**Background**

Vacuum laboratories and equipment builders often have a chamber port that seals on a copper gasket and a pump, valve or line that seals on a rubber O-ring. The two flange types don't mate. They need a short, straight adapter nipple with a DN100CF flange at one end and an ISO-K100 flange at the other.

**Goals**

- Conduct at least 350 l/s of air in molecular flow.
- Measure no more than 125 mm face to face and weigh no more than 2.8 kg, so that one fitter can hold it while starting the bolts.
- Work down to 1e-8 mbar, with helium leakage of the body below 1e-9 mbar l/s.
- Carry 1 bar from outside, with a collapse pressure of at least 4 bar.
- Let the attached equipment be set at any angle about the axis.
- Let either joint be opened while the other stays closed. The CF bolts go in from the adapter's side, as there is room only for nuts behind the port.
- Let helium reach the copper gasket's rim for leak testing with the faces closed.

**Constraints**

- CF end, to ISO 3669: outside 152 mm, thickness 19.8 to 20 mm, sixteen 8.4 mm holes for M8 on 130.3 mm. The gasket is 2 mm thick in a 120.6 mm seat; the knife tip is on 115.3 mm, 0.65 mm below the face, with a 20° flank.
- ISO-K end, to ISO 1609: outside 130 mm, thickness 12 mm, centring recess 102.2 mm across and 4.5 mm deep. Claws grip 2 mm into the back between 115 and 125 mm. The rim also takes a 3 mm wire ring that retains a bolt collar.
- The standard centring ring has a 3.9 mm web and a 5.3 mm FKM O-ring.
- Service is from -20 to 150 °C. Seal faces are Ra 0.8 µm or finer, with a circular lay.
- Connected equipment has its own supports.
- Volume is 300 a year.
- The maker is a small machining and welding shop. Its lathe has no face-grooving tool, and its inserts clear a face by only 3°.

# The design

**What the adapter has to withstand**

The loads are small. With the line evacuated, air presses the ends together with 0.1 N/mm² × 8,107 mm² (a 101.6 mm circle) = 0.81 kN, and squeezes the wall with 1 bar. The harder demands are two undamaged seal faces, no trapped gas, and room for tools between the flanges.

**1. Three pieces welded together, not one turned body**

A one-piece body would have no seams. But even hollow bar 152 mm across with a 90 mm hole weighs 10.2 kg at 110 mm length, for a finished part of 2.34 kg. Forging or casting would save that metal, but 300 a year doesn't justify the dies. I use two turned flanges and a length of stock tube.

**2. A 4 inch tube with a 2 mm wall**

The tube is 101.6 mm outside and 97.6 mm inside. The narrowest point is the CF flange's 96.8 mm bore. Its opening passes 73.6 cm² × 11.6 l/s per cm² = 854 l/s, and about 0.48 of the molecules get through a tube of this length, which gives about 410 l/s.

- A 3.5 inch tube with the same wall has an 84.9 mm bore and passes only about 300 l/s.
- Standard 4 inch pipe, 114.3 by 6 mm, adds nearly 0.9 kg between the flanges. Its outside also touches the 16 mm washers under the CF bolts.

For collapse I treat the tube as long and unsupported: 2 × 193,000 / 0.91 × (2 / 99.6)³ = 3.4 MPa, or 34 bar. The flanges stiffen so short a tube further, so collapse doesn't decide the wall. 2 mm is a stock size.

**3. Length set by the CF bolts**

The ISO-K rim has a radius of 65 mm and the bolt circle 65.15 mm, so the rim stands in the way of every CF bolt. Each bolt must fit between the two flanges.

Two flanges, two washers and a nut take about 50 mm, so the bolt is an M8 × 55, about 60 mm with its head. At 110 mm overall, the space between the flange backs is 110 - 19.8 - 12 = 78.2 mm. That leaves about 18 mm for the claws behind the ISO-K flange. At 80 mm overall the space would be 48.2 mm and the bolts wouldn't go in.

**4. A fixed CF flange**

A rotatable CF flange would let the holes turn, at the price of a separate ring. The ISO-K end has no holes and can be clamped at any angle, so the CF flange can be solid.

**5. Welds on the vacuum side only**

An outside fillet is easier to reach, but it would leave the gap between tube and flange open to the vacuum, where it would release gas slowly. I put one unbroken seam inside each end and leave the gaps open to the air.

Each flange has a 101.9 mm socket in its back, with 0.15 mm of radial play. The tube seats on a shoulder 9.5 mm behind the CF face and 6.5 mm behind the ISO-K face, so a torch reaches both seams through the ends. The shoulders set length and squareness and carry the air load, so the welds mainly seal.

At the ISO-K end the shoulder is a lip 6.5 - 4.5 = 2 mm thick. It matches the tube wall, so both edges melt together without filler. Its bending stress is at most 2.6 N/mm × 2.15 mm × 6 / 2² = about 8 MPa.

**6. The copper seal**

All three pieces are 304 stainless. Aluminium would be lighter, but its knife edge would be too soft to press into copper again and again.

With the faces closed, the tips stand 1.3 mm apart, so each bites (2 - 1.3) / 2 = 0.35 mm into the gasket. The faces stop the travel and the tips can't meet. The 20° flank runs on down to the recess wall, where it is 1.61 mm deep. The gasket reaches 1.0 mm deep, so it has 0.61 mm clear under its rim.

The lathe inserts clear a face by only 3° and can't cut this flank. A cup wheel swivelled to 20° grinds it, and leaves a circular lay. The wheel's corner may be 0.3 mm at most, so that the recess wall stays straight past the gasket.

**7. Helium access**

Two slots 1.6 mm wide run from the rim to the gasket recess, opposite each other and midway between bolt holes. They are 3.2 mm deep at the rim and rise inward at 7°. At the recess wall they are 1.27 mm deep, so they open 0.27 mm below the gasket's rim and stay clear of the knife.

**8. The O-ring seal**

The ring's web stops the faces 3.9 mm apart and squeezes the cord by (5.3 - 3.9) / 5.3 = 26%. The seal face is flat from the centring recess to the rim chamfer. A claw groove in the back and a half-round groove of 1.5 mm radius in the middle of the rim take the two kinds of clamping.

**Making the pieces**

- **CF flange:** turned from hollow bar in two chuckings, then slotted and drilled. Flank and recess wall are ground last, in one holding, so that they run true to each other.
- **ISO-K flange:** turned from hollow bar. The claw groove is milled between the two chuckings, as the lathe can't groove a face. The seal face is turned last.
- **Tube:** sawn, faced to 94 mm and chamfered 0.4 mm outside. The inner edges stay square so that the seams close. Oversize tube is skimmed at the ends to fit the sockets.
- **Bought by the installer:** copper gasket, M8 bolts, nuts and washers, centring ring with O-ring, and claw clamps.

**Assembly**

1. Deburr, wash and dry all pieces. No grinding grit may stay in the gasket recess.
2. Lay the CF flange face down on a protective ring.
3. Push the tube in until it seats.
4. Put on the ISO-K flange, claw groove toward the CF flange.
5. Centre the tube, clamp the faces parallel, tack, then weld each seam fully round from inside under argon.
6. Remove the weld tint, test with helium, clean again and cap both ends.

**Check against the brief**

| Target | Verdict |
|---|---|
| 350 l/s | Met, about 410 by calculation |
| 125 mm long | Met, 110 |
| 2.8 kg | Met, 2.34 |
| Collapse at 4 bar or more | Met, 34 by calculation |
| Any angle | Met at the ISO-K end |
| Joints opened separately | Bolt length fits; room beside the claws to be tested with the chosen clamps |
| Helium access | Met, two slots |
| 1e-8 mbar and leakage under 1e-9 mbar l/s | To be tested on welded adapters |
| -20 to 150 °C | To be tested by a bake and a second leak test |
| Ra 0.8 µm, circular lay | Lay met by grinding and turning; roughness to be tested |
| Standard interfaces | Met as drawn, with the CF thickness at its lower limit of 19.8; fit of the bolt collar to be tested |
| 300 a year | Needs no dies or moulds, but not shown: hours not costed; machining and welding time per adapter to be worked out against the shop's capacity before release |

**Weak spots I accept**

- The CF shoulder is 8.3 mm thick against a 2 mm tube, so the welder must direct most of the heat into the flange.
- Only 0.65 mm of steel stands between each bolt hole and the gasket recess, and 0.25 mm at the face after the edges are broken. The standard sizes leave no more.
- The open gaps behind the welds can hold wash water and need thorough drying.
- Tube below nominal size sits loosely in the sockets, so the fixture must centre it.
- A buyer who forbids abrasives on vacuum faces would need a knife-profiling tool for the lathe.

design.py (build123d, millimetres) builds the pieces and their assembly, and ends with product, the parts list, where each made piece names the folder of its shop programs. Its other words: bodies: what moves as one, the first standing still; joins: how the copies of a body hold; order: each copy with the way it comes from, and how far; part_of: the larger machine; yearly: how many are made in a year; spec: the ratings, loads, sizes and flows of such a product.

FILE: design.py
"""Vacuum adapter nipple, DN100CF to ISO-K100: two turned flanges welded to a tube."""
from math import atan2, cos, degrees, radians, sin, tan

from build123d import *


MATERIAL = "stainless steel 304"
LENGTH = 110  # face to face
EDGE_BREAK = 0.2

# Tube, 4 inch
TUBE_OD = 101.6
TUBE_WALL = 2
TUBE_BORE = TUBE_OD - 2 * TUBE_WALL
TUBE_CHAMFER = 0.4  # leads into the socket and clears its corner
SOCKET_D = TUBE_OD + 0.3  # weld socket in the back of each flange

# Fixed knife-edge flange, DN100CF to ISO 3669
CF_OD = 152
CF_THICK = 19.8
CF_BORE = 96.8
CF_SETBACK = 9.5  # face to tube end
CF_FACE_CHAMFER = 0.5
CF_BACK_CHAMFER = 1.2
BOLT_CIRCLE = 130.3
BOLT_COUNT = 16
BOLT_HOLE = 8.4  # for M8
BOLT_START = 180 / BOLT_COUNT  # the leak slots lie midway between holes
GASKET_RECESS_D = 120.6
GASKET_RECESS_DEPTH = 1.2
KNIFE_D = 115.3
KNIFE_DEPTH = 0.65  # face to tip
KNIFE_ANGLE = 20  # sealing flank, from the face; it falls as far as the recess wall
KNIFE_BACK_ANGLE = 20  # vacuum side, from the axis
KNIFE_FOOT_D = KNIFE_D - 2 * (GASKET_RECESS_DEPTH - KNIFE_DEPTH) * tan(radians(KNIFE_BACK_ANGLE))
SLOT_COUNT = 2
SLOT_WIDTH = 1.6
SLOT_BREAK = 0.1
SLOT_DEPTH = 3.2  # at the rim
SLOT_ANGLE = 7  # the floor rises to the recess wall, and opens there below the gasket's rim

# Clamp flange, ISO-K100 to ISO 1609
ISO_OD = 130
ISO_THICK = 12
ISO_SETBACK = 6.5  # face to tube end; leaves a weld lip as thick as the tube
ISO_CHAMFER = 0.4
RING_RECESS_D = 102.2  # takes the centring ring
RING_RECESS_DEPTH = 4.5
CLAW_GROOVE_OD = 125
CLAW_GROOVE_ID = 115
CLAW_GROOVE_DEPTH = 2
WIRE_GROOVE_R = 1.5  # in the rim, for the retaining ring of a bolt collar

TUBE_LENGTH = LENGTH - CF_SETBACK - ISO_SETBACK

ROLL = -16.6
CF_FOOT = CF_THICK - CF_BACK_CHAMFER
LEAN = atan2((CF_OD - ISO_OD) / 2, LENGTH - ISO_CHAMFER - CF_FOOT)
CF_CENTRE = Vector(0, 0, CF_OD / 2 * cos(LEAN) + CF_FOOT * sin(LEAN))
AXIS = Vector(0, cos(LEAN), -sin(LEAN))  # from the CF face to the ISO-K face
ISO_CENTRE = CF_CENTRE + AXIS * LENGTH


def knife_flank(radius):
    """Height of the knife's sealing flank at this radius."""
    return -KNIFE_DEPTH - (radius - KNIFE_D / 2) * tan(radians(KNIFE_ANGLE))


def slot_floor(radius):
    """Height of a leak slot's floor at this radius."""
    return -SLOT_DEPTH + (CF_OD / 2 - radius) * tan(radians(SLOT_ANGLE))


def make_cf_flange():
    """Bolt face on z = 0, looking up."""
    with BuildPart() as flange:
        # Ring with a chamfered rim
        with BuildSketch():
            Circle(CF_OD / 2)
        extrude(amount=-CF_THICK)
        chamfer(flange.edges().sort_by(Axis.Z)[-1], CF_FACE_CHAMFER)
        chamfer(flange.edges().sort_by(Axis.Z)[0], CF_BACK_CHAMFER)

        # Bore, its mouth deburred
        with Locations((0, 0, -GASKET_RECESS_DEPTH)):
            CounterSinkHole(CF_BORE / 2, CF_BORE / 2 + EDGE_BREAK, CF_THICK, 90)

        # Gasket recess with the knife edge, and a lead-in for the gasket
        wall = GASKET_RECESS_D / 2
        with BuildSketch(Plane.XZ):
            Polygon((0, 0), (0, -GASKET_RECESS_DEPTH), (KNIFE_FOOT_D / 2, -GASKET_RECESS_DEPTH),
                    (KNIFE_D / 2, -KNIFE_DEPTH), (wall, knife_flank(wall)),
                    (wall, -EDGE_BREAK), (wall + EDGE_BREAK, 0), align=None)
        revolve(axis=Axis.Z, mode=Mode.SUBTRACT)

        # Tube socket
        back = Plane((0, 0, -CF_THICK), x_dir=(1, 0, 0), z_dir=(0, 0, -1))
        with Locations(back):
            CounterSinkHole(SOCKET_D / 2, SOCKET_D / 2 + EDGE_BREAK, CF_THICK - CF_SETBACK, 90)

        # Bolt holes, deburred on both sides
        with Locations(Plane.XY, back), PolarLocations(BOLT_CIRCLE / 2, BOLT_COUNT, BOLT_START):
            CounterSinkHole(BOLT_HOLE / 2, BOLT_HOLE / 2 + EDGE_BREAK, CF_THICK, 90)

        # Leak-test slots lead helium to the air side of the knife edge
        inner, outer = wall - EDGE_BREAK, CF_OD / 2
        with BuildSketch(Plane.XZ):
            Polygon((inner, 0), (inner, slot_floor(inner)), (outer, slot_floor(outer)), (outer, 0), align=None)
        slot = extrude(amount=SLOT_WIDTH / 2, both=True, mode=Mode.PRIVATE)
        with PolarLocations(0, SLOT_COUNT):
            add(slot, mode=Mode.SUBTRACT)
        chamfer(flange.edges().filter_by(Axis.X).group_by(Axis.Z)[-1], SLOT_BREAK)
    return flange.part


def make_tube():
    """From z = 0 up. The ends stay square at the bore, where they are welded."""
    with BuildPart() as tube:
        with BuildSketch():
            Circle(TUBE_OD / 2)
            Circle(TUBE_BORE / 2, mode=Mode.SUBTRACT)
        extrude(amount=TUBE_LENGTH)
        chamfer(tube.edges().filter_by(GeomType.CIRCLE).group_by(SortBy.RADIUS)[-1], TUBE_CHAMFER)
    return tube.part


def make_iso_flange():
    """O-ring face on z = 0, looking up."""
    with BuildPart() as flange:
        # Ring with a chamfered rim
        with BuildSketch():
            Circle(ISO_OD / 2)
        extrude(amount=-ISO_THICK)
        chamfer(flange.edges().filter_by(GeomType.CIRCLE), ISO_CHAMFER)

        # Bore, its mouth deburred
        with Locations((0, 0, -RING_RECESS_DEPTH)):
            CounterSinkHole(TUBE_BORE / 2, TUBE_BORE / 2 + EDGE_BREAK, ISO_THICK, 90)

        # Recess for the centring ring
        CounterSinkHole(RING_RECESS_D / 2, RING_RECESS_D / 2 + EDGE_BREAK, RING_RECESS_DEPTH, 90)

        # Tube socket and claw groove
        back = Plane((0, 0, -ISO_THICK), x_dir=(1, 0, 0), z_dir=(0, 0, -1))
        with Locations(back):
            CounterSinkHole(SOCKET_D / 2, SOCKET_D / 2 + EDGE_BREAK, ISO_THICK - ISO_SETBACK, 90)
        with BuildSketch(back):
            Circle(CLAW_GROOVE_OD / 2)
            Circle(CLAW_GROOVE_ID / 2, mode=Mode.SUBTRACT)
        extrude(amount=-CLAW_GROOVE_DEPTH, mode=Mode.SUBTRACT)
        chamfer(flange.edges(Select.LAST).group_by(Axis.Z)[0], EDGE_BREAK)

        # Half-round groove in the rim
        with Locations((0, 0, -ISO_THICK / 2)):
            Torus(ISO_OD / 2, WIRE_GROOVE_R, mode=Mode.SUBTRACT)
    return flange.part


if __name__ == "__main__":
    pose = Pos(CF_CENTRE) * Rot(X=90 - degrees(LEAN)) * Rot(Z=ROLL)
    assembly = Compound(children=[
        pose * make_cf_flange(),  # CF flange-1
        pose * Location((0, 0, ISO_SETBACK - LENGTH)) * make_tube(),  # Tube-1
        pose * Location((0, 0, -LENGTH), (180, 0, 0)) * make_iso_flange(),  # ISO flange-1
    ])

product = {
    "name": "CF100 to ISO-K100 vacuum adapter nipple",
    "yearly": 300,
    "part_of": "vacuum line",
    "pieces": {
        "CF flange": {"folder": "cf_flange", "material": MATERIAL, "finish": "stainless"},
        "Tube": {"folder": "tube", "material": MATERIAL, "finish": "matte stainless"},  # pickled, as sold
        "ISO flange": {"folder": "iso_flange", "material": MATERIAL, "finish": "stainless"},
    },
    "bodies": {"adapter": ["CF flange-1", "Tube-1", "ISO flange-1"]},
    # TIG without filler, unbroken and on the vacuum side only, so that the sockets trap no gas;
    "joins": [["Tube-1", "CF flange-1", "weld"], ["Tube-1", "ISO flange-1", "weld"]],
    "order": [
        {"put": ["CF flange-1"]},
        {"put": ["Tube-1"], "from": list(AXIS), "travel": CF_THICK},
        {"put": ["ISO flange-1"], "from": list(AXIS), "travel": ISO_THICK},
    ],
    "spec": {
        "mates": [["CF flange-1", "CF100 flange", list(CF_CENTRE), list(-AXIS)],
                  ["ISO flange-1", "ISO-K100 flange", list(ISO_CENTRE), list(AXIS)]],
        "vacuum": ["CF flange-1", "Tube-1", "ISO flange-1"],
        "mbar": 1e-8,  # this and the temperatures are the limits of the FKM ring at the ISO-K end
        "bake_c": 150,
        "range_c": [-20, 150],
        "grams": 2340,
        "loads": [{"in": "Tube-1", "bar": -1}],
        "flows": [{"of": "vacuum", "bar": -1, "bore": CF_BORE,
                   "in": list(CF_CENTRE + AXIS * CF_SETBACK), "out": list(ISO_CENTRE - AXIS * ISO_SETBACK)}],
    },
}
